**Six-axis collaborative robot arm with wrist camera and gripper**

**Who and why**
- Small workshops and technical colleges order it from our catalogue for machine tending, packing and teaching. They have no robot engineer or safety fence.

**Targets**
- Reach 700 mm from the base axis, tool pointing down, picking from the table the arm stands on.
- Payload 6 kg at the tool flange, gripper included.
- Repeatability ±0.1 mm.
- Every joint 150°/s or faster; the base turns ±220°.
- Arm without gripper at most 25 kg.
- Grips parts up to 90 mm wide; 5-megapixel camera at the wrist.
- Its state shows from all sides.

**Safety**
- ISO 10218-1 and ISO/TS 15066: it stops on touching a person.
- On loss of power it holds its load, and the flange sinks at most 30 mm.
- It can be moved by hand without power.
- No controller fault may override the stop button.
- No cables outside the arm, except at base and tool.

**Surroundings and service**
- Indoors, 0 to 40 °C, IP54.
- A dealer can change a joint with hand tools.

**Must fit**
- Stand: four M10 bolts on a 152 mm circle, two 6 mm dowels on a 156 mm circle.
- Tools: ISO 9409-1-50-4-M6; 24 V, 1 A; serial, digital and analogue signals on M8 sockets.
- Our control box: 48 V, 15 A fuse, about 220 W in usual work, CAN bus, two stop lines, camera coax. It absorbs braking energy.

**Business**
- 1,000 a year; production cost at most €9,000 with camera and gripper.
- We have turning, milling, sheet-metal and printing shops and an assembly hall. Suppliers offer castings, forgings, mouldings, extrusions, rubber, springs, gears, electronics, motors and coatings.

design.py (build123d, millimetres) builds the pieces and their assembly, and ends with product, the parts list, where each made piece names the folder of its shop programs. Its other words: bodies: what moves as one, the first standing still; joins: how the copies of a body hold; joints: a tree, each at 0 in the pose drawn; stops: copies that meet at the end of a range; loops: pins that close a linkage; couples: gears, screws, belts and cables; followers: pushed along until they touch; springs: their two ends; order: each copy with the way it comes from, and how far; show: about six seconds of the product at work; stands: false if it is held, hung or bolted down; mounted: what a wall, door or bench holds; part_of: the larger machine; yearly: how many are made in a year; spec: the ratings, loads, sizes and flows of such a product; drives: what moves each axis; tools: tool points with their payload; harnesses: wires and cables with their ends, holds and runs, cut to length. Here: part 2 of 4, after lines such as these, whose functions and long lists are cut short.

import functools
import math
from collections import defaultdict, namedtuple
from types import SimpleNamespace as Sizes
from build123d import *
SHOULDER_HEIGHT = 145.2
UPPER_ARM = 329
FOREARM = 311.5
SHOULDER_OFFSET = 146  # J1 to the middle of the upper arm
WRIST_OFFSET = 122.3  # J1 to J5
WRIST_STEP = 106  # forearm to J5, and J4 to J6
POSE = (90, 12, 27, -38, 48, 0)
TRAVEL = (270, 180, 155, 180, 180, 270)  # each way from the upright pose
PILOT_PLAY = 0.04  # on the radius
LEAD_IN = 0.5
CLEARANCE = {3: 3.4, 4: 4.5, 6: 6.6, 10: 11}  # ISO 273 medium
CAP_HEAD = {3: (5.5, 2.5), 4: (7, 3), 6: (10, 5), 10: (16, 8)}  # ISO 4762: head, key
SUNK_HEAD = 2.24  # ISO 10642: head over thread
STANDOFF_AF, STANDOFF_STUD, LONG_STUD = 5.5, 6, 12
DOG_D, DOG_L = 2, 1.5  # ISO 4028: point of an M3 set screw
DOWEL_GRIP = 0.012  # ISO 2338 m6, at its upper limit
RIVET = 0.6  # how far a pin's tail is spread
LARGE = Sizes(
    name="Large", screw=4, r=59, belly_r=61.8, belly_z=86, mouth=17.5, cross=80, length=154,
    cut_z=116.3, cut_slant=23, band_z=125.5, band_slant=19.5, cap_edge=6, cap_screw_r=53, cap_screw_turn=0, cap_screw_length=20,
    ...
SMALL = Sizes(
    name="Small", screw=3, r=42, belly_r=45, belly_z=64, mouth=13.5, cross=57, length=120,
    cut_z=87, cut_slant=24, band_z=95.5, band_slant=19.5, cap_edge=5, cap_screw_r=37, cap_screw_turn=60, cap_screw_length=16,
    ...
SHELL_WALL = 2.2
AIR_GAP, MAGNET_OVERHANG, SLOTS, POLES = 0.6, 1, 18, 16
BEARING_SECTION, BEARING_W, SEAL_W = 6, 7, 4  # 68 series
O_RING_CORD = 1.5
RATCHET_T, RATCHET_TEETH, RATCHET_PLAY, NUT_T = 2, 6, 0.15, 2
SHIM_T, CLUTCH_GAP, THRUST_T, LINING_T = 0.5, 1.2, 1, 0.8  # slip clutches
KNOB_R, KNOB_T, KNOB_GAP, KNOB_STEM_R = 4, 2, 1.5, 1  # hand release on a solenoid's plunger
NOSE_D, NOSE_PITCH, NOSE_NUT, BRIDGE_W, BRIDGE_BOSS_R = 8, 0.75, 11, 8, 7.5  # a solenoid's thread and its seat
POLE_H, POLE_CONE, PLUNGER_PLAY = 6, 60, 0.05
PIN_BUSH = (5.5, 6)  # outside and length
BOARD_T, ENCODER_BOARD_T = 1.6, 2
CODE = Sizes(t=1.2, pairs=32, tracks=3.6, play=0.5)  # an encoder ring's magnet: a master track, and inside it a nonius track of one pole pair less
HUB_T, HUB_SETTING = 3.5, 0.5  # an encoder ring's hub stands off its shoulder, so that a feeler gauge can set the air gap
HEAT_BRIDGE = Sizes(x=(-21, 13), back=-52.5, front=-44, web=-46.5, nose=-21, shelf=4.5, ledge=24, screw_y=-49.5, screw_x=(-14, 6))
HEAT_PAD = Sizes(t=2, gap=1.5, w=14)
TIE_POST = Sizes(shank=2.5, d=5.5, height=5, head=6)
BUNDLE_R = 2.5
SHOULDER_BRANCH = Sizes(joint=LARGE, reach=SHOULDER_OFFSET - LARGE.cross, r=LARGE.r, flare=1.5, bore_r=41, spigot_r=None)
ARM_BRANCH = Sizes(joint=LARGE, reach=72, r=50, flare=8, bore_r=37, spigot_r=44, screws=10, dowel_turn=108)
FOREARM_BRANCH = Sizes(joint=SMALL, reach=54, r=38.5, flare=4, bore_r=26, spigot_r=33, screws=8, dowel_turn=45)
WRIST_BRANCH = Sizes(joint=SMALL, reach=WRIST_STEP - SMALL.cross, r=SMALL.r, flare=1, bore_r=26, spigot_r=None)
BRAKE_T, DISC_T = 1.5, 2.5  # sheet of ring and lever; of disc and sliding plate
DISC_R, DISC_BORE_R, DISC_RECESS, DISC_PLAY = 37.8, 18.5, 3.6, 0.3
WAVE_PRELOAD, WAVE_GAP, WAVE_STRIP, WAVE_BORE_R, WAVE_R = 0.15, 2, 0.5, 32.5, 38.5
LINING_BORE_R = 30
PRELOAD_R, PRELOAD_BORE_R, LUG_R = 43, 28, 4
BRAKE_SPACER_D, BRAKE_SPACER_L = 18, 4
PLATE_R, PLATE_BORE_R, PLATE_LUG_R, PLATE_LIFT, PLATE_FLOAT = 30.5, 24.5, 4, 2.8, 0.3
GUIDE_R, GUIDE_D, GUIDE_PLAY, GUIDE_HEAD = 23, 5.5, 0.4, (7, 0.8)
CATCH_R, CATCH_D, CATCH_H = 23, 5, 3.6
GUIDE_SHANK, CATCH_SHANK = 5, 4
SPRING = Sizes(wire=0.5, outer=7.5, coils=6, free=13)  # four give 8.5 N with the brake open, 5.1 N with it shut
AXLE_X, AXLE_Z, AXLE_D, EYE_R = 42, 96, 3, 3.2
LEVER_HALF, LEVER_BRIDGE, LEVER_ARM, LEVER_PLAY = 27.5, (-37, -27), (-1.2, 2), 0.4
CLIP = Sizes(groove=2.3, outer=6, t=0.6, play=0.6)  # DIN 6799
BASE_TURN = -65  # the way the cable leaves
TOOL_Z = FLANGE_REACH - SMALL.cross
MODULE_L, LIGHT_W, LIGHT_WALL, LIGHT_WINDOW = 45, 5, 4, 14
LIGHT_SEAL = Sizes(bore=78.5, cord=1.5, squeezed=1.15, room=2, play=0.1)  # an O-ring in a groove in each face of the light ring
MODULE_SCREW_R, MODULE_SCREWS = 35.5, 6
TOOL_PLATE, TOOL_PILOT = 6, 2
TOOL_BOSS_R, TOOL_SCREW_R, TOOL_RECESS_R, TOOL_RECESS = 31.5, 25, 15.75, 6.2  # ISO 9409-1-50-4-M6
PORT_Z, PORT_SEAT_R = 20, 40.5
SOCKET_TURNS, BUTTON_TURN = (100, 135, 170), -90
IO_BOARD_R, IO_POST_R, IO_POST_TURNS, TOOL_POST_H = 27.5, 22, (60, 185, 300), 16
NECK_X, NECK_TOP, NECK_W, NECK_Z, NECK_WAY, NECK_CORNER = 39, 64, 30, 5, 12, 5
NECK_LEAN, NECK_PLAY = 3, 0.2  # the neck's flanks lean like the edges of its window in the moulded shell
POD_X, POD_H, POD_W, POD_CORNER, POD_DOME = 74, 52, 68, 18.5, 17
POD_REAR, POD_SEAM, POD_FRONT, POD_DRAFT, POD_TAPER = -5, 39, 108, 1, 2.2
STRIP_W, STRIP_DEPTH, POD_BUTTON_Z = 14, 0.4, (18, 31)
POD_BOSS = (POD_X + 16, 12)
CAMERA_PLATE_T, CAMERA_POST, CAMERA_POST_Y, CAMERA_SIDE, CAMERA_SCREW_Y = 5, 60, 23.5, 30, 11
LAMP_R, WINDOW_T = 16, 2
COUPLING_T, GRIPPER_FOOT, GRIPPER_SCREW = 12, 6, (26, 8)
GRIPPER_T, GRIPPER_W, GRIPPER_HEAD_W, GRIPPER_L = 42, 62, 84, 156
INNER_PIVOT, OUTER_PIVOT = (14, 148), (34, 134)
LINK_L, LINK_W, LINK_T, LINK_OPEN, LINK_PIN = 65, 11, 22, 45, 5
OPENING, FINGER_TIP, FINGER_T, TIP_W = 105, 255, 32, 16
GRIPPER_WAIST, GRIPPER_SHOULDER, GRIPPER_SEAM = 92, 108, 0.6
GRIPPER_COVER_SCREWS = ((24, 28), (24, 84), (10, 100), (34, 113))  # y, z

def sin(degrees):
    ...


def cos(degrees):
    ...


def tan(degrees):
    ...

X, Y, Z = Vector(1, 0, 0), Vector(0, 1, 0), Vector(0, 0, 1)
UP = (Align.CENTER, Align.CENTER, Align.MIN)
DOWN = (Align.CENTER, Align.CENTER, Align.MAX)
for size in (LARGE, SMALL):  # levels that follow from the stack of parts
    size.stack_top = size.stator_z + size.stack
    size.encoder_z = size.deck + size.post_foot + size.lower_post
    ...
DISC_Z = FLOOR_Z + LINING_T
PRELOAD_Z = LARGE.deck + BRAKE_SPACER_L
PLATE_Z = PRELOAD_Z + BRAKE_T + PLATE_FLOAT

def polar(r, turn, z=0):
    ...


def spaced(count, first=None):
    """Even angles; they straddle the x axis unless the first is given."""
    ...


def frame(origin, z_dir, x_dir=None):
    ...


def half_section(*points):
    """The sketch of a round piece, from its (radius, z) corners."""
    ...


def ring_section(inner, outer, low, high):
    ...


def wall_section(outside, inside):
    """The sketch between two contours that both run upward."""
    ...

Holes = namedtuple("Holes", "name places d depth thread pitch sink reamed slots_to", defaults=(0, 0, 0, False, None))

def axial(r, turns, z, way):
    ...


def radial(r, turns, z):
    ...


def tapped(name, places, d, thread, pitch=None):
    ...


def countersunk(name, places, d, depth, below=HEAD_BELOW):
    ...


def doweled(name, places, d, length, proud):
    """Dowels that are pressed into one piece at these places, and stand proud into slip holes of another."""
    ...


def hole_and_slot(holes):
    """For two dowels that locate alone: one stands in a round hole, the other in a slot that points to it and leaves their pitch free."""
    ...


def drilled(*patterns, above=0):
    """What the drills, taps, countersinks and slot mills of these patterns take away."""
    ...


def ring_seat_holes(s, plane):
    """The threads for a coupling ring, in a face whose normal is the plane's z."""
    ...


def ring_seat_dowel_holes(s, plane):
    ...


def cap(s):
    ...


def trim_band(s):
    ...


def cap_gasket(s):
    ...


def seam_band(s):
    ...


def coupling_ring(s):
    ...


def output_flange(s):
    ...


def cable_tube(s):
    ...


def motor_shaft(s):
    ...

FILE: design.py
def input_bearing(s):
    with BuildPart() as bearing:
        revolve(ring_section(s.input_r, s.input_r + BEARING_SECTION, 0, BEARING_W), Axis.Z)
        for z in (0, BEARING_W - 0.4):  # shields
            revolve(ring_section(s.input_r + 1.6, s.input_r + BEARING_SECTION - 1.6, z, z + 0.4), Axis.Z, mode=Mode.SUBTRACT)
    return bearing.part


def lip_seal(s):
    lip, r = s.input_r, s.input_r + BEARING_SECTION
    with BuildPart() as seal:
        revolve(half_section((r, 0), (r, SEAL_W), (lip + 1, SEAL_W), (lip, 1.5), (lip, 1), (lip + 1, 1), (lip + 2, SEAL_W - 1), (r - 1, SEAL_W - 1), (r - 1, 0)), Axis.Z)
    return seal.part


def round_seal(bore, cord):
    with BuildPart() as ring:
        Torus((bore + cord) / 2, cord / 2)
    return ring.part


def o_ring(s):
    return round_seal(s.o_ring, O_RING_CORD)


def ring_seal(s):
    return round_seal(s.ring_seal, O_RING_CORD)


# ---------------------------------------------------------------- Motor and encoders, bought
# Of the windings only the two ends are drawn, and of the slots only their mouths
def stator_stack(s):
    with BuildPart() as stack:
        with BuildSketch(Plane.XY.offset(s.stator_z)):
            Circle(s.stator_r)
            Circle(s.gap_r, mode=Mode.SUBTRACT)
            with PolarLocations(s.gap_r, SLOTS, 180 / SLOTS):
                Rectangle(2.4, 1.2, mode=Mode.SUBTRACT)
        extrude(amount=s.stack)
    return stack.part


def stator_windings(s):
    with BuildPart() as windings:
        for face, way in ((s.stator_z, -1), (s.stack_top, 1)):
            revolve(ring_section(s.gap_r + 1.3, s.stator_r - s.rim, face, face + way * s.winding), Axis.Z)
            with Locations((0, 0, face + way * s.winding)), PolarLocations(s.gap_r, SLOTS, 180 / SLOTS):  # gaps between the coils
                Box(s.stator_r - s.gap_r, 1, 1.5 * s.winding, align=(Align.MIN, Align.CENTER, Align.CENTER), mode=Mode.SUBTRACT)
    return windings.part


def rotor(s):
    r = s.gap_r - AIR_GAP
    with BuildPart() as ring:
        with BuildSketch(Plane.XY.offset(s.stator_z - MAGNET_OVERHANG)):
            Circle(r)
            with PolarLocations(r, POLES):
                Rectangle(5, 0.5, mode=Mode.SUBTRACT)
            Circle(s.rotor_bore_r, mode=Mode.SUBTRACT)
        extrude(amount=s.stack + 2 * MAGNET_OVERHANG)
        chamfer(ring.edges().filter_by(GeomType.CIRCLE).group_by(SortBy.RADIUS)[0], LEAD_IN)
    return ring.part


def hub_thread(bore_r, r, z):
    """The set screw of an encoder ring looks toward the housing's low side."""
    return tapped("HUB", radial(r, [180], z + HUB_T / 2), 2, r - bore_r + 0.3)


def encoder_ring(s, bore_r, r, z, code_z):
    """The poles are so fine that their field dies away before it reaches the reader on the board's other side."""
    with BuildPart() as ring:
        revolve(ring_section(bore_r, r, z, z + HUB_T), Axis.Z)
        chamfer(ring.edges().filter_by(GeomType.CIRCLE), 0.2)
        revolve(ring_section(s.journal_r + CODE.play, s.code_r, code_z, code_z + CODE.t), Axis.Z)
        add(drilled(hub_thread(bore_r, r, z)), mode=Mode.SUBTRACT)
    return ring.part


def motor_ring_sizes(s):
    return s.shaft_r - 0.5, s.motor_ring_r, s.motor_hub_z


def output_ring_sizes(s):
    return s.journal_r - 0.5, s.output_ring_r, s.output_hub_z


def motor_encoder_ring(s):
    return encoder_ring(s, *motor_ring_sizes(s), s.motor_hub_z + HUB_T)


def output_encoder_ring(s):
    return encoder_ring(s, *output_ring_sizes(s), s.output_hub_z - CODE.t)


# ---------------------------------------------------------------- Brakes
def ratchet(s):
    """A wrist's ratchet is a spring: its slim teeth take up its own 0.13 J at full speed, and keep the blow on the pin to 730 N."""
    root, tip = [width / 2 for width in s.tooth]
    with BuildPart() as star:
        with BuildSketch() as outline:
            Circle(s.ratchet_root_r)
            with PolarLocations(0, RATCHET_TEETH, 45):
                Polygon((s.shaft_r, -root), (s.ratchet_tip_r, -tip), (s.ratchet_tip_r, tip), (s.shaft_r, root), align=None)
            fillet([corner for corner in outline.vertices() if Vector(corner).length < s.ratchet_tip_r], s.tooth_fillet)
            fillet([corner for corner in outline.vertices() if Vector(corner).length > s.ratchet_tip_r], 0.5)
            Circle(s.shaft_r + RATCHET_PLAY, mode=Mode.SUBTRACT)
        extrude(amount=RATCHET_T)
    return star.part


def clutch_washer(s):
    with BuildPart() as plate:
        Cylinder(s.clutch_r, THRUST_T, align=UP)
        with BuildSketch():
            Circle(s.shaft_r + 0.1)
            Rectangle(s.flats + 0.2, 3 * s.shaft_r, mode=Mode.INTERSECT)
        extrude(amount=THRUST_T, mode=Mode.SUBTRACT)
    return plate.part


def clutch_lining(s):
    return washer(2 * (s.shaft_r + 0.2), 2 * s.clutch_r, LINING_T)


def clutch_spring(s):
    return wave_washer(s.shaft_r + 0.2, s.clutch_r, s.clutch_strip, s.clutch_waves, CLUTCH_GAP)


def clutch_shim(s):
    return washer(2 * s.shaft_r, 2 * s.clutch_r, SHIM_T)


def circlip(s):
    with BuildPart() as clip:
        with BuildSketch():
            with Locations((-0.6, 0)):
                Circle(s.groove_r + 2.4)
            with Locations((s.groove_r + 2, 3), (s.groove_r + 2, -3)):
                Circle(2.3)
                Circle(1, mode=Mode.SUBTRACT)
            Circle(s.groove_r, mode=Mode.SUBTRACT)
            Rectangle(2 * s.groove_r, 2, align=(Align.MIN, Align.CENTER), mode=Mode.SUBTRACT)
        extrude(amount=s.circlip_t)
    return clip.part


GUIDE_HOLES = Holes("GUIDE PINS", axial(GUIDE_R, spaced(4), 0, 1), GUIDE_SHANK, DISC_T + 1, sink=GUIDE_SHANK + 2 * RIVET)
CATCH_HOLES = Holes("CATCH PINS", axial(CATCH_R, (90, 270), 0, 1), CATCH_SHANK, DISC_T + 1, sink=CATCH_SHANK + 2 * RIVET)
SLIDE_HOLES = Holes("GUIDES", GUIDE_HOLES.places, GUIDE_D + GUIDE_PLAY, DISC_T + 1)


def make_brake_disc():
    with BuildPart() as disc:
        revolve(ring_section(DISC_BORE_R, DISC_R, 0, DISC_T), Axis.Z)
        add(drilled(GUIDE_HOLES), mode=Mode.SUBTRACT)
    return disc.part


def make_sliding_plate():
    with BuildPart() as plate:
        with BuildSketch() as outline:
            Circle(PLATE_R)
            Circle(PLATE_BORE_R, mode=Mode.SUBTRACT)
            with Locations([at for at, _ in SLIDE_HOLES.places + CATCH_HOLES.places]):
                Circle(PLATE_LUG_R)
            fillet([corner for corner in outline.vertices() if abs(Vector(corner).length - PLATE_BORE_R) < 0.01 and abs(corner.Y) > 0.01], 1)
        extrude(amount=DISC_T)
        add(drilled(SLIDE_HOLES, CATCH_HOLES), mode=Mode.SUBTRACT)
    return plate.part


def wave_washer(inner, outer, strip, waves, gap):
    """As fitted in its gap; the crests stand a little into what they press on."""
    height = lambda turn: (gap + 2 * WAVE_PRELOAD - strip) * (1 - cos(waves * turn)) / 2
    rims = [Edge.make_spline([polar(r, turn, height(turn)) for turn in spaced(8 * waves, 0)], periodic=True, parameters=list(range(8 * waves + 1))) for r in (inner, outer)]
    with BuildPart() as spring:
        add(Solid.extrude(Face.make_surface_from_curves(*rims), Z * strip))
    return spring.part


def make_wave_spring():
    return wave_washer(WAVE_BORE_R, WAVE_R, WAVE_STRIP, 4, WAVE_GAP)


def make_brake_shim():
    return washer(2 * WAVE_BORE_R, 2 * WAVE_R, SHIM_T)


def make_brake_spacer():
    return washer(CLEARANCE[3], BRAKE_SPACER_D, BRAKE_SPACER_L)


def make_brake_lining():
    return washer(2 * LINING_BORE_R, 2 * DISC_R, LINING_T)


def make_pressure_ring():
    """Its notches slide on the four spacers, which also centre the shim and the wave spring."""
    with BuildPart() as ring:
        with BuildSketch():
            Circle(PRELOAD_R)
            Circle(LINING_BORE_R, mode=Mode.SUBTRACT)
            with PolarLocations(LARGE.post_r, 4, 45):
                Circle(BRAKE_SPACER_D / 2 + 0.4, mode=Mode.SUBTRACT)
        extrude(amount=THRUST_T)
    return ring.part


def guide_pin_contour():
    neck = PLATE_Z + DISC_T + PLATE_LIFT - DISC_Z
    return [(GUIDE_SHANK / 2, DISC_T), (GUIDE_D / 2, DISC_T), (GUIDE_D / 2, neck), (GUIDE_HEAD[0] / 2, neck), (GUIDE_HEAD[0] / 2, neck + GUIDE_HEAD[1])]


def catch_pin_contour():
    return [(CATCH_SHANK / 2, DISC_T), (CATCH_D / 2, DISC_T), (CATCH_D / 2, DISC_T + CATCH_H)]


def sunk_tail(shank):
    """As riveted."""
    return [(shank / 2 + RIVET, 0), (shank / 2, RIVET)]


AXLE_GROOVE = 1.2  # from the axle's tip
AXLE_GRIP = AXLE_GROOVE + CLIP.t + CLIP.play + 2 * (LEVER_HALF + BRAKE_T)


def lever_axle_contour():
    r = AXLE_D / 2
    return [(r - 0.3, 0), (r, 0.3), (r, AXLE_GRIP + AXLE_GROOVE + CLIP.t - 0.3), (r - 0.3, AXLE_GRIP + AXLE_GROOVE + CLIP.t)]


def pin_section(contour):
    return half_section((0, 0), *contour, (0, contour[-1][1]))


def make_guide_pin():
    with BuildPart() as pin:
        revolve(pin_section(sunk_tail(GUIDE_SHANK) + guide_pin_contour()), Axis.Z)
    return pin.part


def make_catch_pin():
    with BuildPart() as pin:
        revolve(pin_section(sunk_tail(CATCH_SHANK) + catch_pin_contour()), Axis.Z)
    return pin.part


def make_lever_axle():
    with BuildPart() as axle:
        revolve(pin_section(lever_axle_contour()), Axis.Z)
        for z in (AXLE_GROOVE, AXLE_GRIP - 0.1):
            revolve(ring_section(CLIP.groove / 2, AXLE_D, z, z + CLIP.t + 0.1), Axis.Z, mode=Mode.SUBTRACT)
    return axle.part


def make_axle_clip():
    with BuildPart() as clip:
        with BuildSketch():
            Circle(CLIP.outer / 2)
            Circle(CLIP.groove / 2, mode=Mode.SUBTRACT)
            Rectangle(CLIP.outer, 0.85 * CLIP.groove, align=(Align.MIN, Align.CENTER), mode=Mode.SUBTRACT)
        extrude(amount=CLIP.t)
    return clip.part


def make_brake_spring():
    with BuildPart() as spring:
        revolve(ring_section(SPRING.outer / 2 - SPRING.wire, SPRING.outer / 2, 0, PLATE_Z - DISC_Z - DISC_T), Axis.Z)
    return spring.part


def channel_section(x, half, floor, way):
    """A floor of brake sheet with both edges bent up (way 1) or down (way -1); half: to the flanges' outer faces."""
    with BuildSketch(Plane.YZ.offset(x)) as sketch:
        with Locations((0, floor + way * 10)):
            RectangleRounded(2 * half, 20, 2 * BRAKE_T)
            RectangleRounded(2 * (half - BRAKE_T), 20 - 2 * BRAKE_T, BRAKE_T, mode=Mode.SUBTRACT)
        with Locations((0, floor)):
            Rectangle(3 * half, 4 * BRAKE_T, mode=Mode.INTERSECT)
    return sketch.sketch


def axle_holes(half, z):
    return Holes("AXLE", [(Vector(AXLE_X, side * half, z), Y * -side) for side in (1, -1)], AXLE_D + 0.2, BRAKE_T + 0.5)


EAR_HALF = LEVER_HALF - LEVER_PLAY
EAR_HOLES, LEVER_HOLES = axle_holes(EAR_HALF, AXLE_Z - PRELOAD_Z), axle_holes(LEVER_HALF + BRAKE_T, AXLE_Z)


def preload_ring_outline():
    with BuildSketch() as outline:
        Circle(PRELOAD_R)
        with PolarLocations(LARGE.post_r - 4, 4, 45):
            SlotCenterToCenter(8, 2 * LUG_R)
        with Locations((AXLE_X + EYE_R, 0)):
            Rectangle(15, 2 * (EAR_HALF - 2 * BRAKE_T), align=(Align.MAX, Align.CENTER))
        Circle(PRELOAD_BORE_R, mode=Mode.SUBTRACT)
        with PolarLocations(LARGE.post_r, 4, 45):
            Circle(CLEARANCE[3] / 2, mode=Mode.SUBTRACT)
    return outline.sketch


def ear_outline():
    """An ear of the preload ring above its bend, in x and height."""
    with BuildSketch() as outline:
        with Locations((AXLE_X, AXLE_Z - PRELOAD_Z)):
            Circle(EYE_R)
            Rectangle(2 * EYE_R, AXLE_Z - PRELOAD_Z - 2 * BRAKE_T, align=(Align.CENTER, Align.MAX))
    return outline.sketch


def make_preload_ring():
    with BuildPart() as ring:
        extrude(preload_ring_outline(), BRAKE_T)
        extrude(channel_section(AXLE_X - EYE_R, EAR_HALF, 0, 1), 2 * EYE_R, dir=X)
        for y in (-EAR_HALF, EAR_HALF - BRAKE_T):
            extrude(Plane.XZ.offset(-y) * ear_outline(), BRAKE_T, dir=Y)
        add(drilled(EAR_HOLES), mode=Mode.SUBTRACT)
    return ring.part


def lever_arm_outline():
    """An arm of the lever below its bend, in x and z."""
    nose = AXLE_Z - PLATE_Z - DISC_T
    bend, (back, front), (low, high) = LARGE.rod_tip - 2 * BRAKE_T, LEVER_BRIDGE, [AXLE_Z + z for z in LEVER_ARM]
    with BuildSketch() as outline:
        Polygon((back, low), (AXLE_X, low), (AXLE_X, high), (front, high), (front, bend), (back, bend), align=None)
        with Locations((0, AXLE_Z)):
            Circle(nose)
        with Locations((AXLE_X, AXLE_Z)):
            Circle(EYE_R)
    return outline.sketch


def make_brake_lever():
    back, front = LEVER_BRIDGE
    with BuildPart() as lever:
        extrude(channel_section(back, LEVER_HALF + BRAKE_T, LARGE.rod_tip, -1), front - back, dir=X)
        for y in (-LEVER_HALF - BRAKE_T, LEVER_HALF):
            extrude(Plane.XZ.offset(-y) * lever_arm_outline(), BRAKE_T, dir=Y)
        add(drilled(LEVER_HOLES), mode=Mode.SUBTRACT)
    return lever.part


BRIDGE_THREAD = tapped("SOLENOID", [(Vector(SMALL.solenoid_x, 0, SMALL.bridge_t), -Z)], NOSE_D, SMALL.bridge_t + 1.5, NOSE_PITCH)


def solenoid_bridge(s):
    """In a wrist it lies just over the ratchet, and the solenoid is screwed home in it."""
    post = s.post_r * cos(45)
    with BuildPart() as bridge:
        with BuildSketch():
            with Locations((-post, 0)):
                SlotCenterToCenter(2 * post, BRIDGE_W, rotation=90)
            with Locations((s.solenoid_x, 0)):
                Circle(BRIDGE_BOSS_R)
            with Locations((-post, post), (-post, -post)):
                Circle(CLEARANCE[3] / 2, mode=Mode.SUBTRACT)
        extrude(amount=s.bridge_t)
        if s is LARGE:
            with Locations((s.solenoid_x, 0)):
                Hole(NOSE_D / 2 + 0.15)
        else:
            add(drilled(BRIDGE_THREAD), mode=Mode.SUBTRACT)
    return bridge.part


def make_solenoid_nut():
    with BuildPart() as nut:
        extrude(key_socket(NOSE_NUT, 0), NUT_T)
        Hole(NOSE_D / 2)
    return nut.part


def armature(s, play=0, travel=0):
    """Its outline when switched on, or the room it moves in. Its cone is seated in the pole: below in a large joint, above in a small one."""
    low, high = s.solenoid_z + POLE_H, s.solenoid_z + s.solenoid_h - POLE_H
    rod, body, stem = s.rod_r + play, s.armature_r + play, KNOB_STEM_R + play
    if s is LARGE:
        return [*[(r, low + (r - s.rod_r) / tan(POLE_CONE / 2)) for r in (rod, body)], (body, high + travel), (stem, high + travel)]
    return [(rod, low - travel), (body, low - travel), *[(r, high - (r - KNOB_STEM_R) / tan(POLE_CONE / 2)) for r in (body, stem)]]


def solenoid(s):
    seat, tip, top = s.solenoid_z, s.solenoid_z - s.nose_length, s.solenoid_z + s.solenoid_h
    with BuildPart() as can:
        revolve(wall_section([(NOSE_D / 2, tip), (NOSE_D / 2, seat), (s.solenoid_r, seat), (s.solenoid_r, top)],
                             [(s.rod_r + PLUNGER_PLAY, tip), *armature(s, PLUNGER_PLAY, s.stroke), (KNOB_STEM_R + PLUNGER_PLAY, top)]), Axis.Z)
        if s is SMALL:
            with Locations((0, 0, tip)):
                Cylinder(PIN_BUSH[0] / 2, PIN_BUSH[1], align=UP, mode=Mode.SUBTRACT)
    return can.part


def make_solenoid_bush():
    """It guides a wrist's locking pin down to 1 mm from the ratchet."""
    return washer(2 * SMALL.rod_r + PILOT_PLAY, *PIN_BUSH)


def solenoid_plunger(s):
    """Its knob opens the brake by hand: pressed in a large joint, pulled in a small one."""
    knob = s.solenoid_z + s.solenoid_h + KNOB_GAP + (0 if s is LARGE else s.stroke)
    with BuildPart() as plunger:
        revolve(half_section((0, s.rod_tip), (s.rod_r, s.rod_tip), *armature(s), (KNOB_STEM_R, knob), (KNOB_R, knob), (KNOB_R, knob + KNOB_T), (0, knob + KNOB_T)), Axis.Z)
        fillet(plunger.edges().sort_by(Axis.Z)[0], 1.2 if s is LARGE else 0.3)
    return plunger.part


# ---------------------------------------------------------------- Boards of a joint
def bundle_places(s):
    """Where the harnesses come up past the drive board."""
    return {"tube": (0, 0), "branch": (s.board_flat + BUNDLE_R, s.way_half / 2)}


def tie_posts(s):
    return [(x - BUNDLE_R - TIE_POST.d / 2, y) for x, y in bundle_places(s).values()]


def tie_post_contour(height):
    neck = BOARD_T + height
    return [(TIE_POST.shank / 2, BOARD_T), (TIE_POST.d / 2, BOARD_T), (TIE_POST.d / 2, neck), (TIE_POST.head / 2, neck + 0.3), (TIE_POST.head / 2, neck + 1)]


def tie_post(height):
    with BuildPart() as post:
        revolve(pin_section([(TIE_POST.shank / 2, 0), *tie_post_contour(height)]), Axis.Z)
        Cylinder(TIE_POST.shank / 2 + RIVET, RIVET, align=DOWN)  # swaged under the board
    return post.part


def make_tie_post():
    return tie_post(TIE_POST.height)


def make_tool_tie_post():
    return tie_post(TOOL_POST_H)


HEAT_BRIDGE_TOP = LARGE.board_z - HEAT_PAD.gap
HEAT_BRIDGE_HOLES = Holes("SCREWS", [(Vector(x, HEAT_BRIDGE.screw_y, LARGE.deck + HEAT_BRIDGE.ledge), -Z) for x in HEAT_BRIDGE.screw_x], CLEARANCE[3], HEAT_BRIDGE.ledge + 1)


def heat_bridge_profile():
    """A leg on the housing's deck, and a shelf under the power switches; in y and z."""
    h, foot, top = HEAT_BRIDGE, LARGE.deck, HEAT_BRIDGE_TOP
    return [(h.back, foot), (h.front, foot), (h.front, foot + h.ledge - 4), (h.front + 3, foot + h.ledge - 1), (h.front + 3, top - h.shelf),
            (h.nose, top - h.shelf), (h.nose, top), (h.web, top), (h.web, foot + h.ledge), (h.back, foot + h.ledge)]


def make_heat_bridge():
    start, end = HEAT_BRIDGE.x
    with BuildPart() as bridge:
        with BuildSketch(Plane.YZ.offset(start)):
            Polygon(*heat_bridge_profile(), align=None)
        extrude(amount=end - start)
        add(drilled(HEAT_BRIDGE_HOLES), mode=Mode.SUBTRACT)
    return bridge.part


def make_heat_pad():
    start, end = HEAT_BRIDGE.x
    with BuildPart() as pad:
        Box(end - start, HEAT_PAD.w, HEAT_PAD.t, align=(Align.MIN, Align.MAX, Align.MIN))
    return pad.part


def drive_board_outline(s):
    with BuildSketch() as outline:
        Circle(s.board_r)
        with Locations((s.board_flat, 0)):
            Rectangle(s.board_r, 2 * s.board_r, align=(Align.MIN, Align.CENTER), mode=Mode.SUBTRACT)
        with Locations([polar(s.cap_screw_r, turn) for turn in spaced(3, s.cap_screw_turn) if turn % 180]):
            Circle(4.2, mode=Mode.SUBTRACT)
        with Locations((s.board_slot[0] - 15, 0)):  # for the solenoid
            SlotCenterToCenter(30, s.board_slot[1], mode=Mode.SUBTRACT)
        with BuildSketch(mode=Mode.SUBTRACT) as eye:  # the harness comes up here, beside its tie post
            Circle(s.board_eye_r)
            with Locations((-BUNDLE_R, 0)):
                Rectangle(s.board_r, s.board_r, align=(Align.MAX, Align.CENTER), mode=Mode.SUBTRACT)
            fillet(eye.vertices().group_by(Axis.X)[0], 1)
        with Locations(tie_posts(s)):
            Circle(TIE_POST.shank / 2, mode=Mode.SUBTRACT)
    return outline.sketch


def drive_board(s):
    with BuildPart() as board:
        extrude(drive_board_outline(s), BOARD_T)
        with PolarLocations(s.post_r, 4, 45):
            Hole(1.6)
    return board.part


def encoder_board_outline(s):
    with BuildSketch() as outline:
        Circle(s.board_r)
        with Locations((-4, -s.post_r * sin(45) - 6)):
            Rectangle(s.board_flat + 4, s.post_r * sin(45) + s.board_r + 1, align=(Align.MIN, Align.MIN), mode=Mode.INTERSECT)
        with Locations((-5, 0)):
            SlotCenterToCenter(10, 2 * s.journal_r + 1.5, mode=Mode.SUBTRACT)
        with PolarLocations(s.cap_screw_r, 3, s.cap_screw_turn):
            Circle(4.2, mode=Mode.SUBTRACT)
    return outline.sketch


def encoder_board(s):
    with BuildPart() as board:
        extrude(encoder_board_outline(s), ENCODER_BOARD_T)
        with Locations(polar(s.post_r, 45), polar(s.post_r, -45)):
            Hole(1.6)
    return board.part


HEADER, HEADER_SOCKET_H = (5.5, 3.2), 4.4  # 2 x 4 pins at 1.27


def stacking_header(s):
    with BuildPart() as header:
        Box(*HEADER, s.upper_post - HEADER_SOCKET_H, align=UP)
        with GridLocations(1.27, 1.27, 4, 2):
            Box(0.4, 0.4, s.upper_post - 1.4, align=UP)
    return header.part


def make_header_socket():
    with BuildPart() as socket:
        Box(*HEADER, HEADER_SOCKET_H, align=DOWN)
        with Locations((0, 0, -1)), GridLocations(1.27, 1.27, 4, 2):
            Box(0.45, 0.45, HEADER_SOCKET_H, align=DOWN, mode=Mode.SUBTRACT)
    return socket.part


# ---------------------------------------------------------------- The made pieces of a joint, in both sizes
def make_large_cap():
    return cap(LARGE)


def make_small_cap():
    return cap(SMALL)


def make_large_trim_band():
    return trim_band(LARGE)


def make_small_trim_band():
    return trim_band(SMALL)


def make_large_cap_gasket():
    return cap_gasket(LARGE)


def make_small_cap_gasket():
    return cap_gasket(SMALL)


def make_large_seam_band():
    return seam_band(LARGE)


def make_small_seam_band():
    return seam_band(SMALL)


def make_large_coupling_ring():
    return coupling_ring(LARGE)


def make_small_coupling_ring():
    return coupling_ring(SMALL)


def make_large_output_flange():
    return output_flange(LARGE)


def make_small_output_flange():
    return output_flange(SMALL)


def make_large_cable_tube():
    return cable_tube(LARGE)


def make_small_cable_tube():
    return cable_tube(SMALL)


def make_large_motor_shaft():
    return motor_shaft(LARGE)


def make_small_motor_shaft():
    return motor_shaft(SMALL)


def make_large_ratchet():
    return ratchet(LARGE)


def make_small_ratchet():
    return ratchet(SMALL)


def make_large_clutch_washer():
    return clutch_washer(LARGE)


def make_clutch_washer():
    return clutch_washer(SMALL)


def make_large_solenoid_bridge():
    return solenoid_bridge(LARGE)


def make_small_solenoid_bridge():
    return solenoid_bridge(SMALL)


def make_large_drive_board():
    return drive_board(LARGE)


def make_small_drive_board():
    return drive_board(SMALL)


def make_large_encoder_board():
    return encoder_board(LARGE)


def make_small_encoder_board():
    return encoder_board(SMALL)


# ---------------------------------------------------------------- End module
NECK_SCREWS = [(y, z) for y in (-10, 10) for z in (NECK_Z + 6, NECK_Z + 22)]
PLATE_SCREWS = [(NECK_TOP - back, side * y) for back, y in ((7.5, 4.5), (10, 11.5)) for side in (-1, 1)]
FLANGE_DOWEL = doweled("FLANGE DOWEL", axial(33, [10], MODULE_L, -1), 3, 8, 3)
NECK_DOWELS = doweled("NECK DOWELS", [(Vector(NECK_X, y, NECK_Z + 14), -X) for y in (-10, 10)], 3, 8, 3)
PLATE_DOWELS = doweled("PLATE DOWELS", [(Vector(NECK_TOP - 3.5, y, POD_SEAM), -Z) for y in (-11.5, 11.5)], 3, 8, 3)
CAMERA_DOWELS = doweled("CAMERA DOWELS", [(Vector(POD_X + 8, y, POD_SEAM + CAMERA_PLATE_T), Z) for y in (-CAMERA_SCREW_Y, CAMERA_SCREW_Y)], 3, 8, 3)
TOOL_POST_X, TOOL_PLUG_X = -BUNDLE_R - TIE_POST.d / 2, 1.2
MODULE_REAR = Plane(origin=(0, 0, 0), x_dir=X, z_dir=-Z)
MODULE_HOLES = Sizes(
    ring=ring_seat_holes(SMALL, MODULE_REAR),
    ring_dowels=ring_seat_dowel_holes(SMALL, MODULE_REAR), flange_dowel=FLANGE_DOWEL.tight, neck_dowels=NECK_DOWELS.tight,
    flange=tapped("FLANGE SCREWS", axial(MODULE_SCREW_R, spaced(MODULE_SCREWS, 0), MODULE_L, -1), 3, 7),
    neck=tapped("NECK SCREWS", [(Vector(NECK_X, y, z), -X) for y, z in NECK_SCREWS], 3, 6),
    way=Holes("CAMERA LEAD", radial(NECK_X, [0], PORT_Z), NECK_WAY, 13),
    sockets=tapped("SOCKETS", radial(PORT_SEAT_R, SOCKET_TURNS, PORT_Z), 8, 14, 0.5),
    button=tapped("BUTTON", radial(PORT_SEAT_R, [BUTTON_TURN], PORT_Z), 12, 15, 0.75),
)
PORT_SEATS = [(turn, 14) for turn in SOCKET_TURNS] + [(BUTTON_TURN, 16)]


def end_module_contours():
    r, bore, rebate = SMALL.r, SMALL.pilot_r, SMALL.r - LIGHT_WALL
    outside = [(r - 0.3, 0), (r, 0.3), (r, MODULE_L - LIGHT_W), (rebate, MODULE_L - LIGHT_W), (rebate, MODULE_L - 0.3), (rebate - 0.3, MODULE_L)]
    return outside, [(bore + LEAD_IN, 0), (bore, LEAD_IN), (bore, MODULE_L - LEAD_IN), (bore + LEAD_IN, MODULE_L)]


def make_end_module():
    with BuildPart() as body:
        revolve(wall_section(*end_module_contours()), Axis.Z)
        with Locations((0, 0, MODULE_L)), PolarLocations(MODULE_SCREW_R, MODULE_SCREWS, 180 / MODULE_SCREWS):  # windows behind the light ring
            Box(20, LIGHT_WINDOW, LIGHT_W, align=DOWN, mode=Mode.SUBTRACT)
        with Locations((NECK_X, 0, NECK_Z - 0.1)):  # seat of the camera neck
            Box(10, 2 * NECK_W, POD_SEAM - NECK_Z + 0.2, align=(Align.MIN, Align.CENTER, Align.MIN), mode=Mode.SUBTRACT)
        for turn, seat in PORT_SEATS:
            with Locations(frame(polar(PORT_SEAT_R, turn, PORT_Z), polar(1, turn))):
                Cylinder(seat / 2, 5, align=UP, mode=Mode.SUBTRACT)
        add(drilled(*vars(MODULE_HOLES).values()), mode=Mode.SUBTRACT)
    return body.part


LIGHT_RING_W, LIGHT_GROOVE = LIGHT_W - 2 * LIGHT_SEAL.play, LIGHT_SEAL.squeezed - LIGHT_SEAL.play
LIGHT_BORE_R, LIGHT_SEAL_R = SMALL.r - LIGHT_WALL + 0.15, (LIGHT_SEAL.bore + LIGHT_SEAL.cord) / 2

def make_light_ring():
    with BuildPart() as ring:
        revolve(wall_section([(SMALL.r, 0), (SMALL.r - 0.05, LIGHT_RING_W)], [(LIGHT_BORE_R + 0.05, 0), (LIGHT_BORE_R, LIGHT_RING_W)]), Axis.Z)
        inner, outer = LIGHT_SEAL_R - LIGHT_SEAL.room / 2, LIGHT_SEAL_R + LIGHT_SEAL.room / 2
        for face, floor in ((0, LIGHT_GROOVE), (LIGHT_RING_W, LIGHT_RING_W - LIGHT_GROOVE)):
            revolve(half_section((inner, face), (outer, face), (outer - 0.05, floor), (inner + 0.05, floor)), Axis.Z, mode=Mode.SUBTRACT)
    return ring.part


def make_light_ring_seal():
    return round_seal(LIGHT_SEAL.bore, LIGHT_SEAL.cord)


TOOL_HOLES = Sizes(
    tool=tapped("TOOL SCREWS", axial(TOOL_SCREW_R, spaced(4), TOOL_Z, -1), 6, 9),
    dowel=Holes("TOOL DOWEL", axial(TOOL_SCREW_R, [0], TOOL_Z, -1), 6, 7, reamed=True),
    module=countersunk("FLANGE SCREWS", axial(MODULE_SCREW_R, spaced(MODULE_SCREWS, 0), MODULE_L + TOOL_PLATE, -1), 3, TOOL_PLATE + 1),
    posts=tapped("BOARD SCREWS", axial(IO_POST_R, IO_POST_TURNS, MODULE_L - TOOL_PILOT, 1), 3, 6.5),
    module_dowel=FLANGE_DOWEL.easy,
)


def tool_flange_contours():
    pilot, back, face, floor = SMALL.pilot_r - PILOT_PLAY, MODULE_L - TOOL_PILOT, MODULE_L + TOOL_PLATE, TOOL_Z - TOOL_RECESS
    outside = [(pilot - LEAD_IN, back), (pilot, back + LEAD_IN), (pilot, MODULE_L), (SMALL.r, MODULE_L), (SMALL.r, face - 2), (SMALL.r - 2, face),
               (TOOL_BOSS_R, face), (TOOL_BOSS_R, TOOL_Z - LEAD_IN), (TOOL_BOSS_R - LEAD_IN, TOOL_Z)]
    return outside, [(0, back), (0, floor), (TOOL_RECESS_R, floor), (TOOL_RECESS_R, TOOL_Z - LEAD_IN), (TOOL_RECESS_R + LEAD_IN, TOOL_Z)]


def make_tool_flange():
    with BuildPart() as flange:
        revolve(wall_section(*tool_flange_contours()), Axis.Z)
        add(drilled(*vars(TOOL_HOLES).values()), mode=Mode.SUBTRACT)
    return flange.part


def make_io_board():
    """Its top, which carries the plugs, looks back toward J6."""
    with BuildPart() as board:
        Cylinder(IO_BOARD_R, BOARD_T, align=UP)
        with Locations([polar(IO_POST_R, -turn) for turn in IO_POST_TURNS]):
            Hole(1.6)
        with Locations((TOOL_POST_X, 0)):
            Hole(TIE_POST.shank / 2)
    return board.part


SOCKET_BACK, SOCKET_HEX, SOCKET_NOSE = 12, 2.5, 5


def make_tool_socket():
    with BuildPart() as socket:
        revolve(ring_section(0, 4, -SOCKET_BACK, SOCKET_HEX + SOCKET_NOSE), Axis.Z)
        with BuildSketch():
            RegularPolygon(5.5, 6, major_radius=False)
        extrude(amount=SOCKET_HEX)
    return socket.part


def make_socket_cap():
    with BuildPart() as lid:
        revolve(half_section((4, 0), (6.5, 0), (6.5, SOCKET_NOSE + 1), (5, SOCKET_NOSE + 2), (0, SOCKET_NOSE + 2), (0, SOCKET_NOSE + 0.5), (4, SOCKET_NOSE + 0.5)), Axis.Z)
        extrude(key_socket(11, 0), SOCKET_NOSE + 2, mode=Mode.INTERSECT)
        with Locations((0, 0, SOCKET_NOSE + 2)):
            Box(12, 1.2, 1.4, mode=Mode.SUBTRACT)
    return lid.part


PLUG_L = 24


def make_gripper_plug():
    with BuildPart() as plug:
        revolve(half_section((0, 0), (5.5, 0), (5.5, SOCKET_NOSE + 2), (4.5, SOCKET_NOSE + 2), (4.5, PLUG_L - 8), (2.8, PLUG_L), (0, PLUG_L)), Axis.Z)
        Cylinder(4, SOCKET_NOSE + 0.5, align=UP, mode=Mode.SUBTRACT)
    return plug.part


def push_button(d, depth):
    r = d / 2
    with BuildPart() as button:
        revolve(half_section((0, -depth), (r, -depth), (r, 0), (r + 1.2, 0), (r + 1.2, 0.8), (r, 1.8), (r - 1.2, 1.8), (r - 1.2, 1), (r - 1.6, 1), (r - 1.6, 2), (0, 2.3)), Axis.Z)
    return button.part


def make_button_nut():
    with BuildPart() as nut:
        revolve(ring_section(5, 6.1, -NUT_T, 0), Axis.Z)
        with Locations((0, 0, -NUT_T)):  # slot for the key
            Box(13, 1.5, 1.2, mode=Mode.SUBTRACT)
    return nut.part


# ---------------------------------------------------------------- Camera pod
NECK_HOLES = Sizes(
    screws=Holes("NECK SCREWS", [(Vector(NECK_TOP, y, z), -X) for y, z in NECK_SCREWS], CLEARANCE[3], NECK_TOP - NECK_X + 0.5),
    way=Holes("CAMERA LEAD", radial(NECK_TOP, [0], PORT_Z), NECK_WAY, NECK_TOP - NECK_X + 0.5),
    plate=tapped("PLATE SCREWS", [(Vector(x, y, POD_SEAM), -Z) for x, y in PLATE_SCREWS], 3, 7.8),
    module_dowels=NECK_DOWELS.easy, plate_dowels=PLATE_DOWELS.tight,
)


def neck_outline(play=0):
    """The neck's section, or with play its window in the rear shell."""
    front, back = NECK_W / 2 + play, NECK_Z - play
    rear = front - (POD_SEAM - back) * tan(NECK_LEAN)
    with BuildSketch(Plane.YZ.offset(NECK_X)) as outline:
        Polygon((-rear, back), (rear, back), (front, POD_SEAM), (-front, POD_SEAM), align=None)
        fillet(outline.vertices().group_by(Axis.Y)[0], NECK_CORNER + play)
    return outline.sketch


def make_camera_neck():
    with BuildPart() as neck:
        extrude(neck_outline(), NECK_TOP - NECK_X)
        add(drilled(*vars(NECK_HOLES).values()), mode=Mode.SUBTRACT)
    return neck.part


def pod_inset(z):
    return (POD_SEAM - z) * tan(POD_DRAFT) if z < POD_SEAM else (z - POD_SEAM) * tan(POD_TAPER)


def pod_section(z, wall=0):
    inset = wall + pod_inset(z)
    with BuildSketch(Plane.XY.offset(z)) as sketch:
        with Locations((POD_X, 0)):
            RectangleRounded(POD_H - 2 * inset, POD_W - 2 * inset, POD_CORNER - inset)
    return sketch.sketch


def pod_dome(wall=0):
    with BuildPart() as dome:
        extrude(pod_section(POD_SEAM, wall), POD_REAR + wall - POD_SEAM, taper=POD_DRAFT)
        fillet(dome.edges().group_by(Axis.Z)[0], POD_DOME - wall)
    return dome.part


def pod_button_places():
    out = Vector(0, cos(POD_DRAFT), -sin(POD_DRAFT))
    return [(Vector(POD_X, POD_W / 2 - STRIP_DEPTH - pod_inset(z), z), -out) for z in POD_BUTTON_Z]


POD_BUTTON_HOLES = Holes("BUTTONS", pod_button_places(), 10.2, 3)


def pod_rear_outside():
    with BuildPart() as strip:  # sunk strip that runs over the dome and carries the buttons
        with BuildSketch(Plane.XZ):
            with Locations((POD_X, 0)):
                SlotCenterToCenter(2 * POD_BUTTON_Z[1], STRIP_W, rotation=90)
        extrude(amount=POD_W, both=True)
        add(pod_dome(STRIP_DEPTH), mode=Mode.SUBTRACT)
    with BuildPart() as shape:
        add(pod_dome())
        add(strip.part, mode=Mode.SUBTRACT)
    return shape.part


def pod_rear_inside():
    x, y = POD_BOSS
    with BuildPart() as room:
        add(pod_dome(SHELL_WALL))
        with Locations((x, y, POD_SEAM), (x, -y, POD_SEAM)):
            Cone(3, 2.6, POD_SEAM - POD_REAR, align=DOWN, mode=Mode.SUBTRACT)
            Cone(1.1, 1.2, 10, align=DOWN)
        extrude(neck_outline(NECK_PLAY), NECK_TOP - NECK_X + 0.5)
    return room.part


def make_pod_rear_shell():
    with BuildPart() as shell:
        add(pod_rear_outside())
        add(pod_rear_inside(), mode=Mode.SUBTRACT)
        add(drilled(POD_BUTTON_HOLES, above=0.2), mode=Mode.SUBTRACT)
    return shell.part


POD_WALL_Z = POD_SEAM + CAMERA_PLATE_T + CAMERA_POST
POD_SCREWS = [(POD_X, y, POD_FRONT - WINDOW_T) for y in (-CAMERA_POST_Y, CAMERA_POST_Y)]


def pod_front_inside():
    with BuildPart() as room:
        extrude(pod_section(POD_SEAM, SHELL_WALL), POD_WALL_Z - POD_SEAM, taper=POD_TAPER)
        fillet(room.edges().group_by(Axis.Z)[-1], SHELL_WALL / 2)
    return room.part


def pod_front_outside():
    with BuildPart() as shape:
        extrude(pod_section(POD_SEAM), POD_FRONT - POD_SEAM, taper=POD_TAPER)
        fillet(shape.edges().group_by(Axis.Z)[-1], 1)
        extrude(pod_section(POD_FRONT, SHELL_WALL), -WINDOW_T, mode=Mode.SUBTRACT)
        with Locations((POD_X, 0, POD_FRONT)):
            Hole(LAMP_R + 0.5, POD_FRONT - POD_WALL_Z)
        with Locations(POD_SCREWS):
            Hole(CLEARANCE[3] / 2, POD_FRONT - WINDOW_T - POD_WALL_Z)
    return shape.part


def make_pod_front_shell():
    with BuildPart() as shell:
        add(pod_front_outside())
        add(pod_front_inside(), mode=Mode.SUBTRACT)
    return shell.part


def make_camera_window():
    with BuildPart() as pane:
        extrude(pod_section(POD_FRONT, SHELL_WALL + 0.3), -WINDOW_T)
        with Locations(POD_SCREWS):  # the screws' heads pass through
            Hole(3.25)
    return pane.part


CAMERA_POST_HOLES = tapped("STANDOFFS", [(Vector(POD_X, y, POD_SEAM + CAMERA_PLATE_T), -Z) for y in (-CAMERA_POST_Y, CAMERA_POST_Y)], 3, CAMERA_PLATE_T + 1.5)
CAMERA_PLATE_HOLES = Holes("SCREWS", [(Vector(x, side * y, POD_SEAM + CAMERA_PLATE_T), -Z) for x, y in (*PLATE_SCREWS[1::2], POD_BOSS, (POD_X, CAMERA_SCREW_Y)) for side in (-1, 1)],
                           CLEARANCE[3], CAMERA_PLATE_T + 1)
CAMERA_PLATE_SEATS = [dowels.easy._replace(places=[(Vector(at.X, at.Y, POD_SEAM + CAMERA_PLATE_T), -Z) for at, _ in dowels.easy.places], depth=CAMERA_PLATE_T + 1)
                      for dowels in (CAMERA_DOWELS, PLATE_DOWELS)]
CAMERA_PLATE_DRILLING = (CAMERA_PLATE_HOLES, CAMERA_POST_HOLES, *[seat for pair in CAMERA_PLATE_SEATS for seat in hole_and_slot(pair)])


def make_camera_plate():
    with BuildPart() as plate:
        extrude(pod_section(POD_SEAM, SHELL_WALL + 0.3), CAMERA_PLATE_T)
        with BuildSketch(Plane.XY.offset(POD_SEAM)):
            with Locations((POD_X, 0)):
                RectangleRounded(14, 12, 2)
        extrude(amount=CAMERA_PLATE_T, mode=Mode.SUBTRACT)
        add(drilled(*CAMERA_PLATE_DRILLING), mode=Mode.SUBTRACT)
    return plate.part


CAMERA_HOLES = tapped("CAMERA", [(Vector(0, y, 0), Z) for y in (-CAMERA_SCREW_Y, CAMERA_SCREW_Y)], 3, 6)


def make_camera():
    with BuildPart() as camera:
        Box(CAMERA_SIDE - 6, CAMERA_SIDE, 30, align=UP)
        fillet(camera.edges().filter_by(Axis.Z), 2)
        revolve(half_section((0, 30), (10, 30), (10, CAMERA_POST), (7, CAMERA_POST), (5, CAMERA_POST - 2), (0, CAMERA_POST - 1)), Axis.Z)
        add(drilled(CAMERA_HOLES), mode=Mode.SUBTRACT)
        with Locations((-POD_X, 0, -POD_SEAM - CAMERA_PLATE_T)):
            add(drilled(CAMERA_DOWELS.tight), mode=Mode.SUBTRACT)
    return camera.part


def make_camera_lamp():
    with BuildPart() as lamp:
        revolve(ring_section(10, LAMP_R, CAMERA_POST - 3, CAMERA_POST - 1), Axis.Z)
        with Locations((0, 0, CAMERA_POST - 1)), PolarLocations(LAMP_R - 3, 12):
            Box(3, 3, 1, align=UP)
    return lamp.part


# ---------------------------------------------------------------- Gripper, bought
GRIPPER_SCREWS = [Vector(a * GRIPPER_SCREW[0], b * GRIPPER_SCREW[1], COUPLING_T) for a in (-1, 1) for b in (-1, 1)]
GRIPPER_HOLES = tapped("GRIPPER", [(at, -Z) for at in GRIPPER_SCREWS], 4, 7.5)
LINK_SPAN = (LINK_L * sin(LINK_OPEN), LINK_L * cos(LINK_OPEN))
LINK_SWING = LINK_OPEN + math.degrees(math.asin((OPENING / 2 - LINK_SPAN[0]) / LINK_L))
KNUCKLE_Z = INNER_PIVOT[1] + LINK_SPAN[1] + 7
COUPLING_WEB = 5


def make_gripper_coupling():
    with BuildPart() as plate:
        Cylinder(TOOL_BOSS_R, COUPLING_T, align=UP)
        Cylinder(TOOL_RECESS_R - PILOT_PLAY, 3, align=DOWN)
        chamfer(plate.edges().sort_by(Axis.Z)[0], LEAD_IN)
        with Locations((0, 0, COUPLING_T)), PolarLocations(TOOL_SCREW_R, 4, 45):
            CounterBoreHole(CLEARANCE[6] / 2, 5.3, COUPLING_T - COUPLING_WEB)
        with Locations((TOOL_SCREW_R, 0)):
            Hole(3.02, 6)
        add(drilled(GRIPPER_HOLES), mode=Mode.SUBTRACT)
    return plate.part


def make_gripper_body():
    foot, waist, head = COUPLING_T + GRIPPER_FOOT, GRIPPER_W / 2, GRIPPER_HEAD_W / 2
    side = [(waist, foot), (waist, GRIPPER_WAIST), (head, GRIPPER_SHOULDER), (head, OUTER_PIVOT[1] + 5), (INNER_PIVOT[0] + 6, GRIPPER_L)]
    with BuildPart() as body:
        with BuildSketch(Plane.YZ):
            Polygon(*side, *[(-y, z) for y, z in side[::-1]], align=None)
        extrude(amount=GRIPPER_T / 2, both=True)
        chamfer(body.edges().group_by(Axis.X)[0] + body.edges().group_by(Axis.X)[-1], 2)
        with BuildSketch(Plane.XY.offset(GRIPPER_WAIST - 2)):  # seam between motor case and gear head
            Rectangle(GRIPPER_T + 2, GRIPPER_W + 2)
            RectangleRounded(GRIPPER_T - 2 * GRIPPER_SEAM, GRIPPER_W - 2 * GRIPPER_SEAM, 3, mode=Mode.SUBTRACT)
        extrude(amount=GRIPPER_SEAM)
        for side in (-1, 1):  # sunk heads of the cover screws
            with Locations([frame((side * GRIPPER_T / 2, hand * y, z), X * side) for y, z in GRIPPER_COVER_SCREWS for hand in (-1, 1)]):
                Cylinder(3, 1, align=DOWN, mode=Mode.SUBTRACT)
                Cylinder(2.6, 1, align=DOWN)
                Cylinder(1.2, 1.5, align=DOWN, mode=Mode.SUBTRACT)
        revolve(ring_section(0, TOOL_BOSS_R, COUPLING_T, foot), Axis.Z)
        with Locations((0, 0, OUTER_PIVOT[1] - LINK_W)):  # slot in which the links swing
            Box(LINK_T + 0.2, 2 * GRIPPER_HEAD_W, GRIPPER_L, align=UP, mode=Mode.SUBTRACT)
        with BuildSketch(Plane.YZ):
            with Locations([(way * y, z) for y, z in (INNER_PIVOT, OUTER_PIVOT) for way in (-1, 1)]):
                Circle(LINK_PIN / 2)
        extrude(amount=GRIPPER_T / 2 + 0.6, both=True)
        with Locations(GRIPPER_SCREWS):
            Hole(CLEARANCE[4] / 2, GRIPPER_FOOT)
    return body.part


def make_gripper_link():
    with BuildPart() as link:
        with BuildSketch(Plane.YZ):
            with Locations((0, LINK_L / 2)):
                SlotCenterToCenter(LINK_L, LINK_W, rotation=90)
            with Locations((0, 0), (0, LINK_L)):
                Circle(LINK_PIN / 2 + 0.03, mode=Mode.SUBTRACT)
        extrude(amount=LINK_T / 2, both=True)
    return link.part


def make_gripper_crank():
    with BuildPart() as crank:
        add(make_gripper_link())
        with BuildSketch(Plane.YZ):  # gear sector
            Circle(INNER_PIVOT[0] - 0.3)
            Polygon((0, 0), *[polar(LINK_L, 180 + LINK_OPEN - LINK_SWING / 2 + side) for side in (-35, 35)], align=None, mode=Mode.INTERSECT)
            Circle(LINK_W / 2 - 1, mode=Mode.SUBTRACT)
        extrude(amount=LINK_T / 4, both=True)
    return crank.part


def make_gripper_finger():
    inner, outer = [(y + LINK_SPAN[0], z + LINK_SPAN[1]) for y, z in (INNER_PIVOT, OUTER_PIVOT)]
    pad, knuckle = OPENING / 2, KNUCKLE_Z
    with BuildPart() as finger:
        with BuildSketch(Plane.YZ):
            Polygon((pad + 0.5, inner[1] - 4), (outer[0] - 3, outer[1] - 6), (outer[0] + 6, outer[1] - 6), (outer[0] + 6, outer[1] + 5), (inner[0] + 5, knuckle + 5), (pad + 0.5, knuckle + 5), align=None)
        extrude(amount=FINGER_T / 2, both=True)
        with Locations((0, 0, knuckle)):
            Box(LINK_T + 0.2, 4 * OPENING, LINK_L, align=DOWN, mode=Mode.SUBTRACT)
        with BuildSketch(Plane.YZ):
            with Locations(inner, outer):
                Circle(LINK_PIN / 2)
        extrude(amount=FINGER_T / 2 + 0.6, both=True)
    return finger.part


def make_gripper_fingertip():
    pad, root = OPENING / 2, KNUCKLE_Z + 5
    with BuildPart() as tip:
        with BuildSketch(Plane.YZ):
            Polygon((pad, root), (pad + 9, root), (pad + 4, FINGER_TIP), (pad, FINGER_TIP), align=None)
        extrude(amount=TIP_W / 2, both=True)
    return tip.part


# ---------------------------------------------------------------- Fasteners
def key_socket(across, top):
    with BuildSketch(Plane.XY.offset(top)) as sketch:
        RegularPolygon(across / 2, 6, major_radius=False)
    return sketch.sketch


def shank(d, length):
    return [(0, -length), (0.39 * d, -length), (d / 2, 0.11 * d - length)]


def cap_screw(d, length):
    head, key = CAP_HEAD[d]
    with BuildPart() as screw:
        revolve(half_section(*shank(d, length), (d / 2, 0), (head / 2, 0), (head / 2, 0.9 * d), (0.45 * head, d), (0, d)), Axis.Z)
        extrude(key_socket(key, d), -0.55 * d, mode=Mode.SUBTRACT)
    return screw.part


def sunk_screw(d, length):
    with BuildPart() as screw:
        revolve(half_section(*shank(d, length), (d / 2, (1 - SUNK_HEAD) * d / 2), (SUNK_HEAD * d / 2, 0), (0, 0)), Axis.Z)
        extrude(key_socket((d + 1) / 2, 0), -0.44 * d, mode=Mode.SUBTRACT)
    return screw.part


def button_screw(d, length):
    with BuildPart() as screw:
        revolve(half_section(*shank(d, length), (d / 2, 0), (0.95 * d, 0), (0.95 * d, 0.55 * d), (0, 0.55 * d)), Axis.Z)
        fillet(screw.edges().sort_by(Axis.Z)[-1], 0.47 * d)
        extrude(key_socket((d + 1) / 2, 0.55 * d), -0.35 * d, mode=Mode.SUBTRACT)
    return screw.part


def set_screw(d, length):
    with BuildPart() as screw:
        revolve(half_section(*shank(d, length), (d / 2, 0), (0, 0)), Axis.Z)
        extrude(key_socket(d / 2, 0), -0.5 * d, mode=Mode.SUBTRACT)
    return screw.part


def dog_screw(length):
    with BuildPart() as screw:
        revolve(half_section((0, -length), (DOG_D / 2, -length), (DOG_D / 2, DOG_L - length), (1.5, DOG_L - length), (1.5, 0), (0, 0)), Axis.Z)
        extrude(key_socket(1.5, 0), -1.5, mode=Mode.SUBTRACT)
    return screw.part


def make_tapping_screw():
    with BuildPart() as screw:
        revolve(half_section((0, -13), (0.3, -13), (1.45, -10.7), (1.45, 0), (2.75, 0), (2.75, 1.4), (1.8, 2.4), (0, 2.4)), Axis.Z)
        with Locations((0, 0, 2.4)), PolarLocations(0, 2, angular_range=180):
            Box(3, 0.6, 2.6, mode=Mode.SUBTRACT)
    return screw.part


def standoff_depth(length):
    return min(length - 2, 7)


def standoff_stud(length):
    """The pillars that stand on a preload ring or on a wrist's solenoid bridge reach through it and its spacers."""
    return LONG_STUD if length in (LARGE.lower_post, SMALL.bridge_post) else STANDOFF_STUD


def standoff(length):
    with BuildPart() as post:
        extrude(key_socket(STANDOFF_AF, 0), length)
        Cylinder(1.5, standoff_stud(length), align=DOWN)
        with Locations((0, 0, length)):
            Hole(1.5, standoff_depth(length))
    return post.part


def washer(bore, outer, t):
    with BuildPart() as disc:
        revolve(ring_section(bore / 2, outer / 2, 0, t), Axis.Z)
    return disc.part


def dowel(d, length):
    with BuildPart() as pin:
        Cylinder((d + DOWEL_GRIP) / 2, length, align=UP)
        chamfer(pin.edges().filter_by(GeomType.CIRCLE), 0.1 * d)
    return pin.part


SIDE = polar(1, POSE[0])  # from J1 toward the upper arm
ARM_WAY, FOREARM_WAY, WRIST_WAY = [Z.cross(SIDE) * sin(sum(POSE[1:k])) + Z * cos(sum(POSE[1:k])) for k in (2, 3, 4)]
TOOL_WAY = SIDE * cos(POSE[4]) + WRIST_WAY.cross(SIDE) * sin(POSE[4])
SHOULDER_AT = SIDE * SHOULDER_OFFSET + Z * SHOULDER_HEIGHT
ELBOW_AT = SHOULDER_AT + ARM_WAY * UPPER_ARM
WRIST_AT = ELBOW_AT + FOREARM_WAY * FOREARM + SIDE * (WRIST_OFFSET - SHOULDER_OFFSET)
HAND_AT = WRIST_AT + WRIST_WAY * WRIST_STEP
LINKS = ("base", "shoulder", "upper arm", "forearm", "wrist 1", "wrist 2", "tool")


def joint_at(number, housing_name, branch, crossing, z_dir, x_dir, case, output, output_x):
    plane = Plane(origin=crossing - z_dir * branch.joint.cross, x_dir=x_dir, z_dir=z_dir)
    return Sizes(name=f"J{number}", housing=housing_name, branch=branch, size=branch.joint, plane=plane, crossing=crossing, case=case, output=output,
                 output_plane=Plane(origin=plane.origin, x_dir=output_x, z_dir=z_dir))


BASE = Plane(origin=(0, 0, 0), x_dir=polar(1, BASE_TURN), z_dir=Z)
JOINTS = J1, J2, J3, J4, J5, J6 = (
    joint_at(1, "Shoulder housing", SHOULDER_BRANCH, Z * SHOULDER_HEIGHT, Z, SIDE, "shoulder", "base", BASE.x_dir),
    joint_at(2, "Arm housing", ARM_BRANCH, SHOULDER_AT, SIDE, ARM_WAY, "upper arm", "shoulder", Z),
    joint_at(3, "Arm housing", ARM_BRANCH, ELBOW_AT, SIDE, -ARM_WAY, "upper arm", "forearm", FOREARM_WAY),
    joint_at(4, "Forearm housing", FOREARM_BRANCH, WRIST_AT - SIDE * WRIST_STEP, -SIDE, -FOREARM_WAY, "forearm", "wrist 1", -WRIST_WAY),
    joint_at(5, "Wrist housing", WRIST_BRANCH, WRIST_AT, -WRIST_WAY, -SIDE, "wrist 1", "wrist 2", -TOOL_WAY),
    joint_at(6, "Wrist housing", WRIST_BRANCH, HAND_AT, -TOOL_WAY, -WRIST_WAY, "wrist 2", "tool", WRIST_WAY),
)
MODULE = Plane(origin=J6.plane.origin, x_dir=WRIST_WAY, z_dir=TOOL_WAY)
FLANGE = MODULE.offset(TOOL_Z)

# ---------------------------------------------------------------- Copies, joins, joints and order of assembly
# Thread locker on the machine screws and nuts, which also seals the tube screws, and silicone in the pod's seams and at the neck, are left out of the joins
places, bodies = defaultdict(list), defaultdict(list, base=[])
joins, joints, couples, drives, stops, followers, springs, loops, order = ([] for _ in range(9))


def xyz(vector):
    return [round(v, 5) for v in vector]


def point(plane, *local):
    return xyz(plane.from_local_coords(Vector(*local)))


def way(plane, *local):
    return xyz(plane.from_local_coords(Vector(*local)) - plane.origin)


def fit(name, body, plane, *spots):
    """Books a copy of the piece at each spot of the plane, and gives the copies' names."""
    names = []
    for spot in spots or [Location()]:
        places[name].append(Location(plane) * spot)
        names.append(f"{name}-{len(places[name])}")
    bodies[body] += names
    return names


def heads(spots, sunk=0):
    """Where screws stand whose holes begin at these places."""
    return [frame(at + into * sunk, -into) for at, into in spots]


def put(copies, side=None, travel=80, **more):
    return {"put": copies, **({"from": xyz(side), "travel": travel} if side is not None else {}), **more}


def screws_round(name, body, plane, spots, sunk):
    """Screws that each come from their own side."""
    return [put(fit(name, body, plane, *heads([spot], sunk)), way(plane, -spot[1]), 20) for spot in spots]


def press_dowels(dowels, body, plane, host):
    pins = fit(dowels.name, body, plane, *[frame(at - into * dowels.proud, into) for at, into in dowels.tight.places])
    joins.extend([pin, *host, "press"] for pin in pins)
    return put(pins, way(plane, -dowels.tight.places[0][1]), 20)


def aside(name, *steps):
    order.append({"group": name, "steps": list(steps)})
    return ["@" + name]


def moving(name, kind, on, at, axis, span=None):
    joints.append({"name": name, "type": kind, "on": on, "moves": name, "at": at, "axis": xyz(axis), **({"range": span} if span else {})})
    return name


for index, axis in enumerate((Z, -SIDE, -SIDE, -SIDE, WRIST_WAY, TOOL_WAY)):
    joints.append({"name": JOINTS[index].name, "type": "hinge", "on": LINKS[index], "moves": LINKS[index + 1], "at": xyz(JOINTS[index].crossing), "axis": xyz(axis),
                   "range": [-TRAVEL[index] - POSE[index], TRAVEL[index] - POSE[index]]})
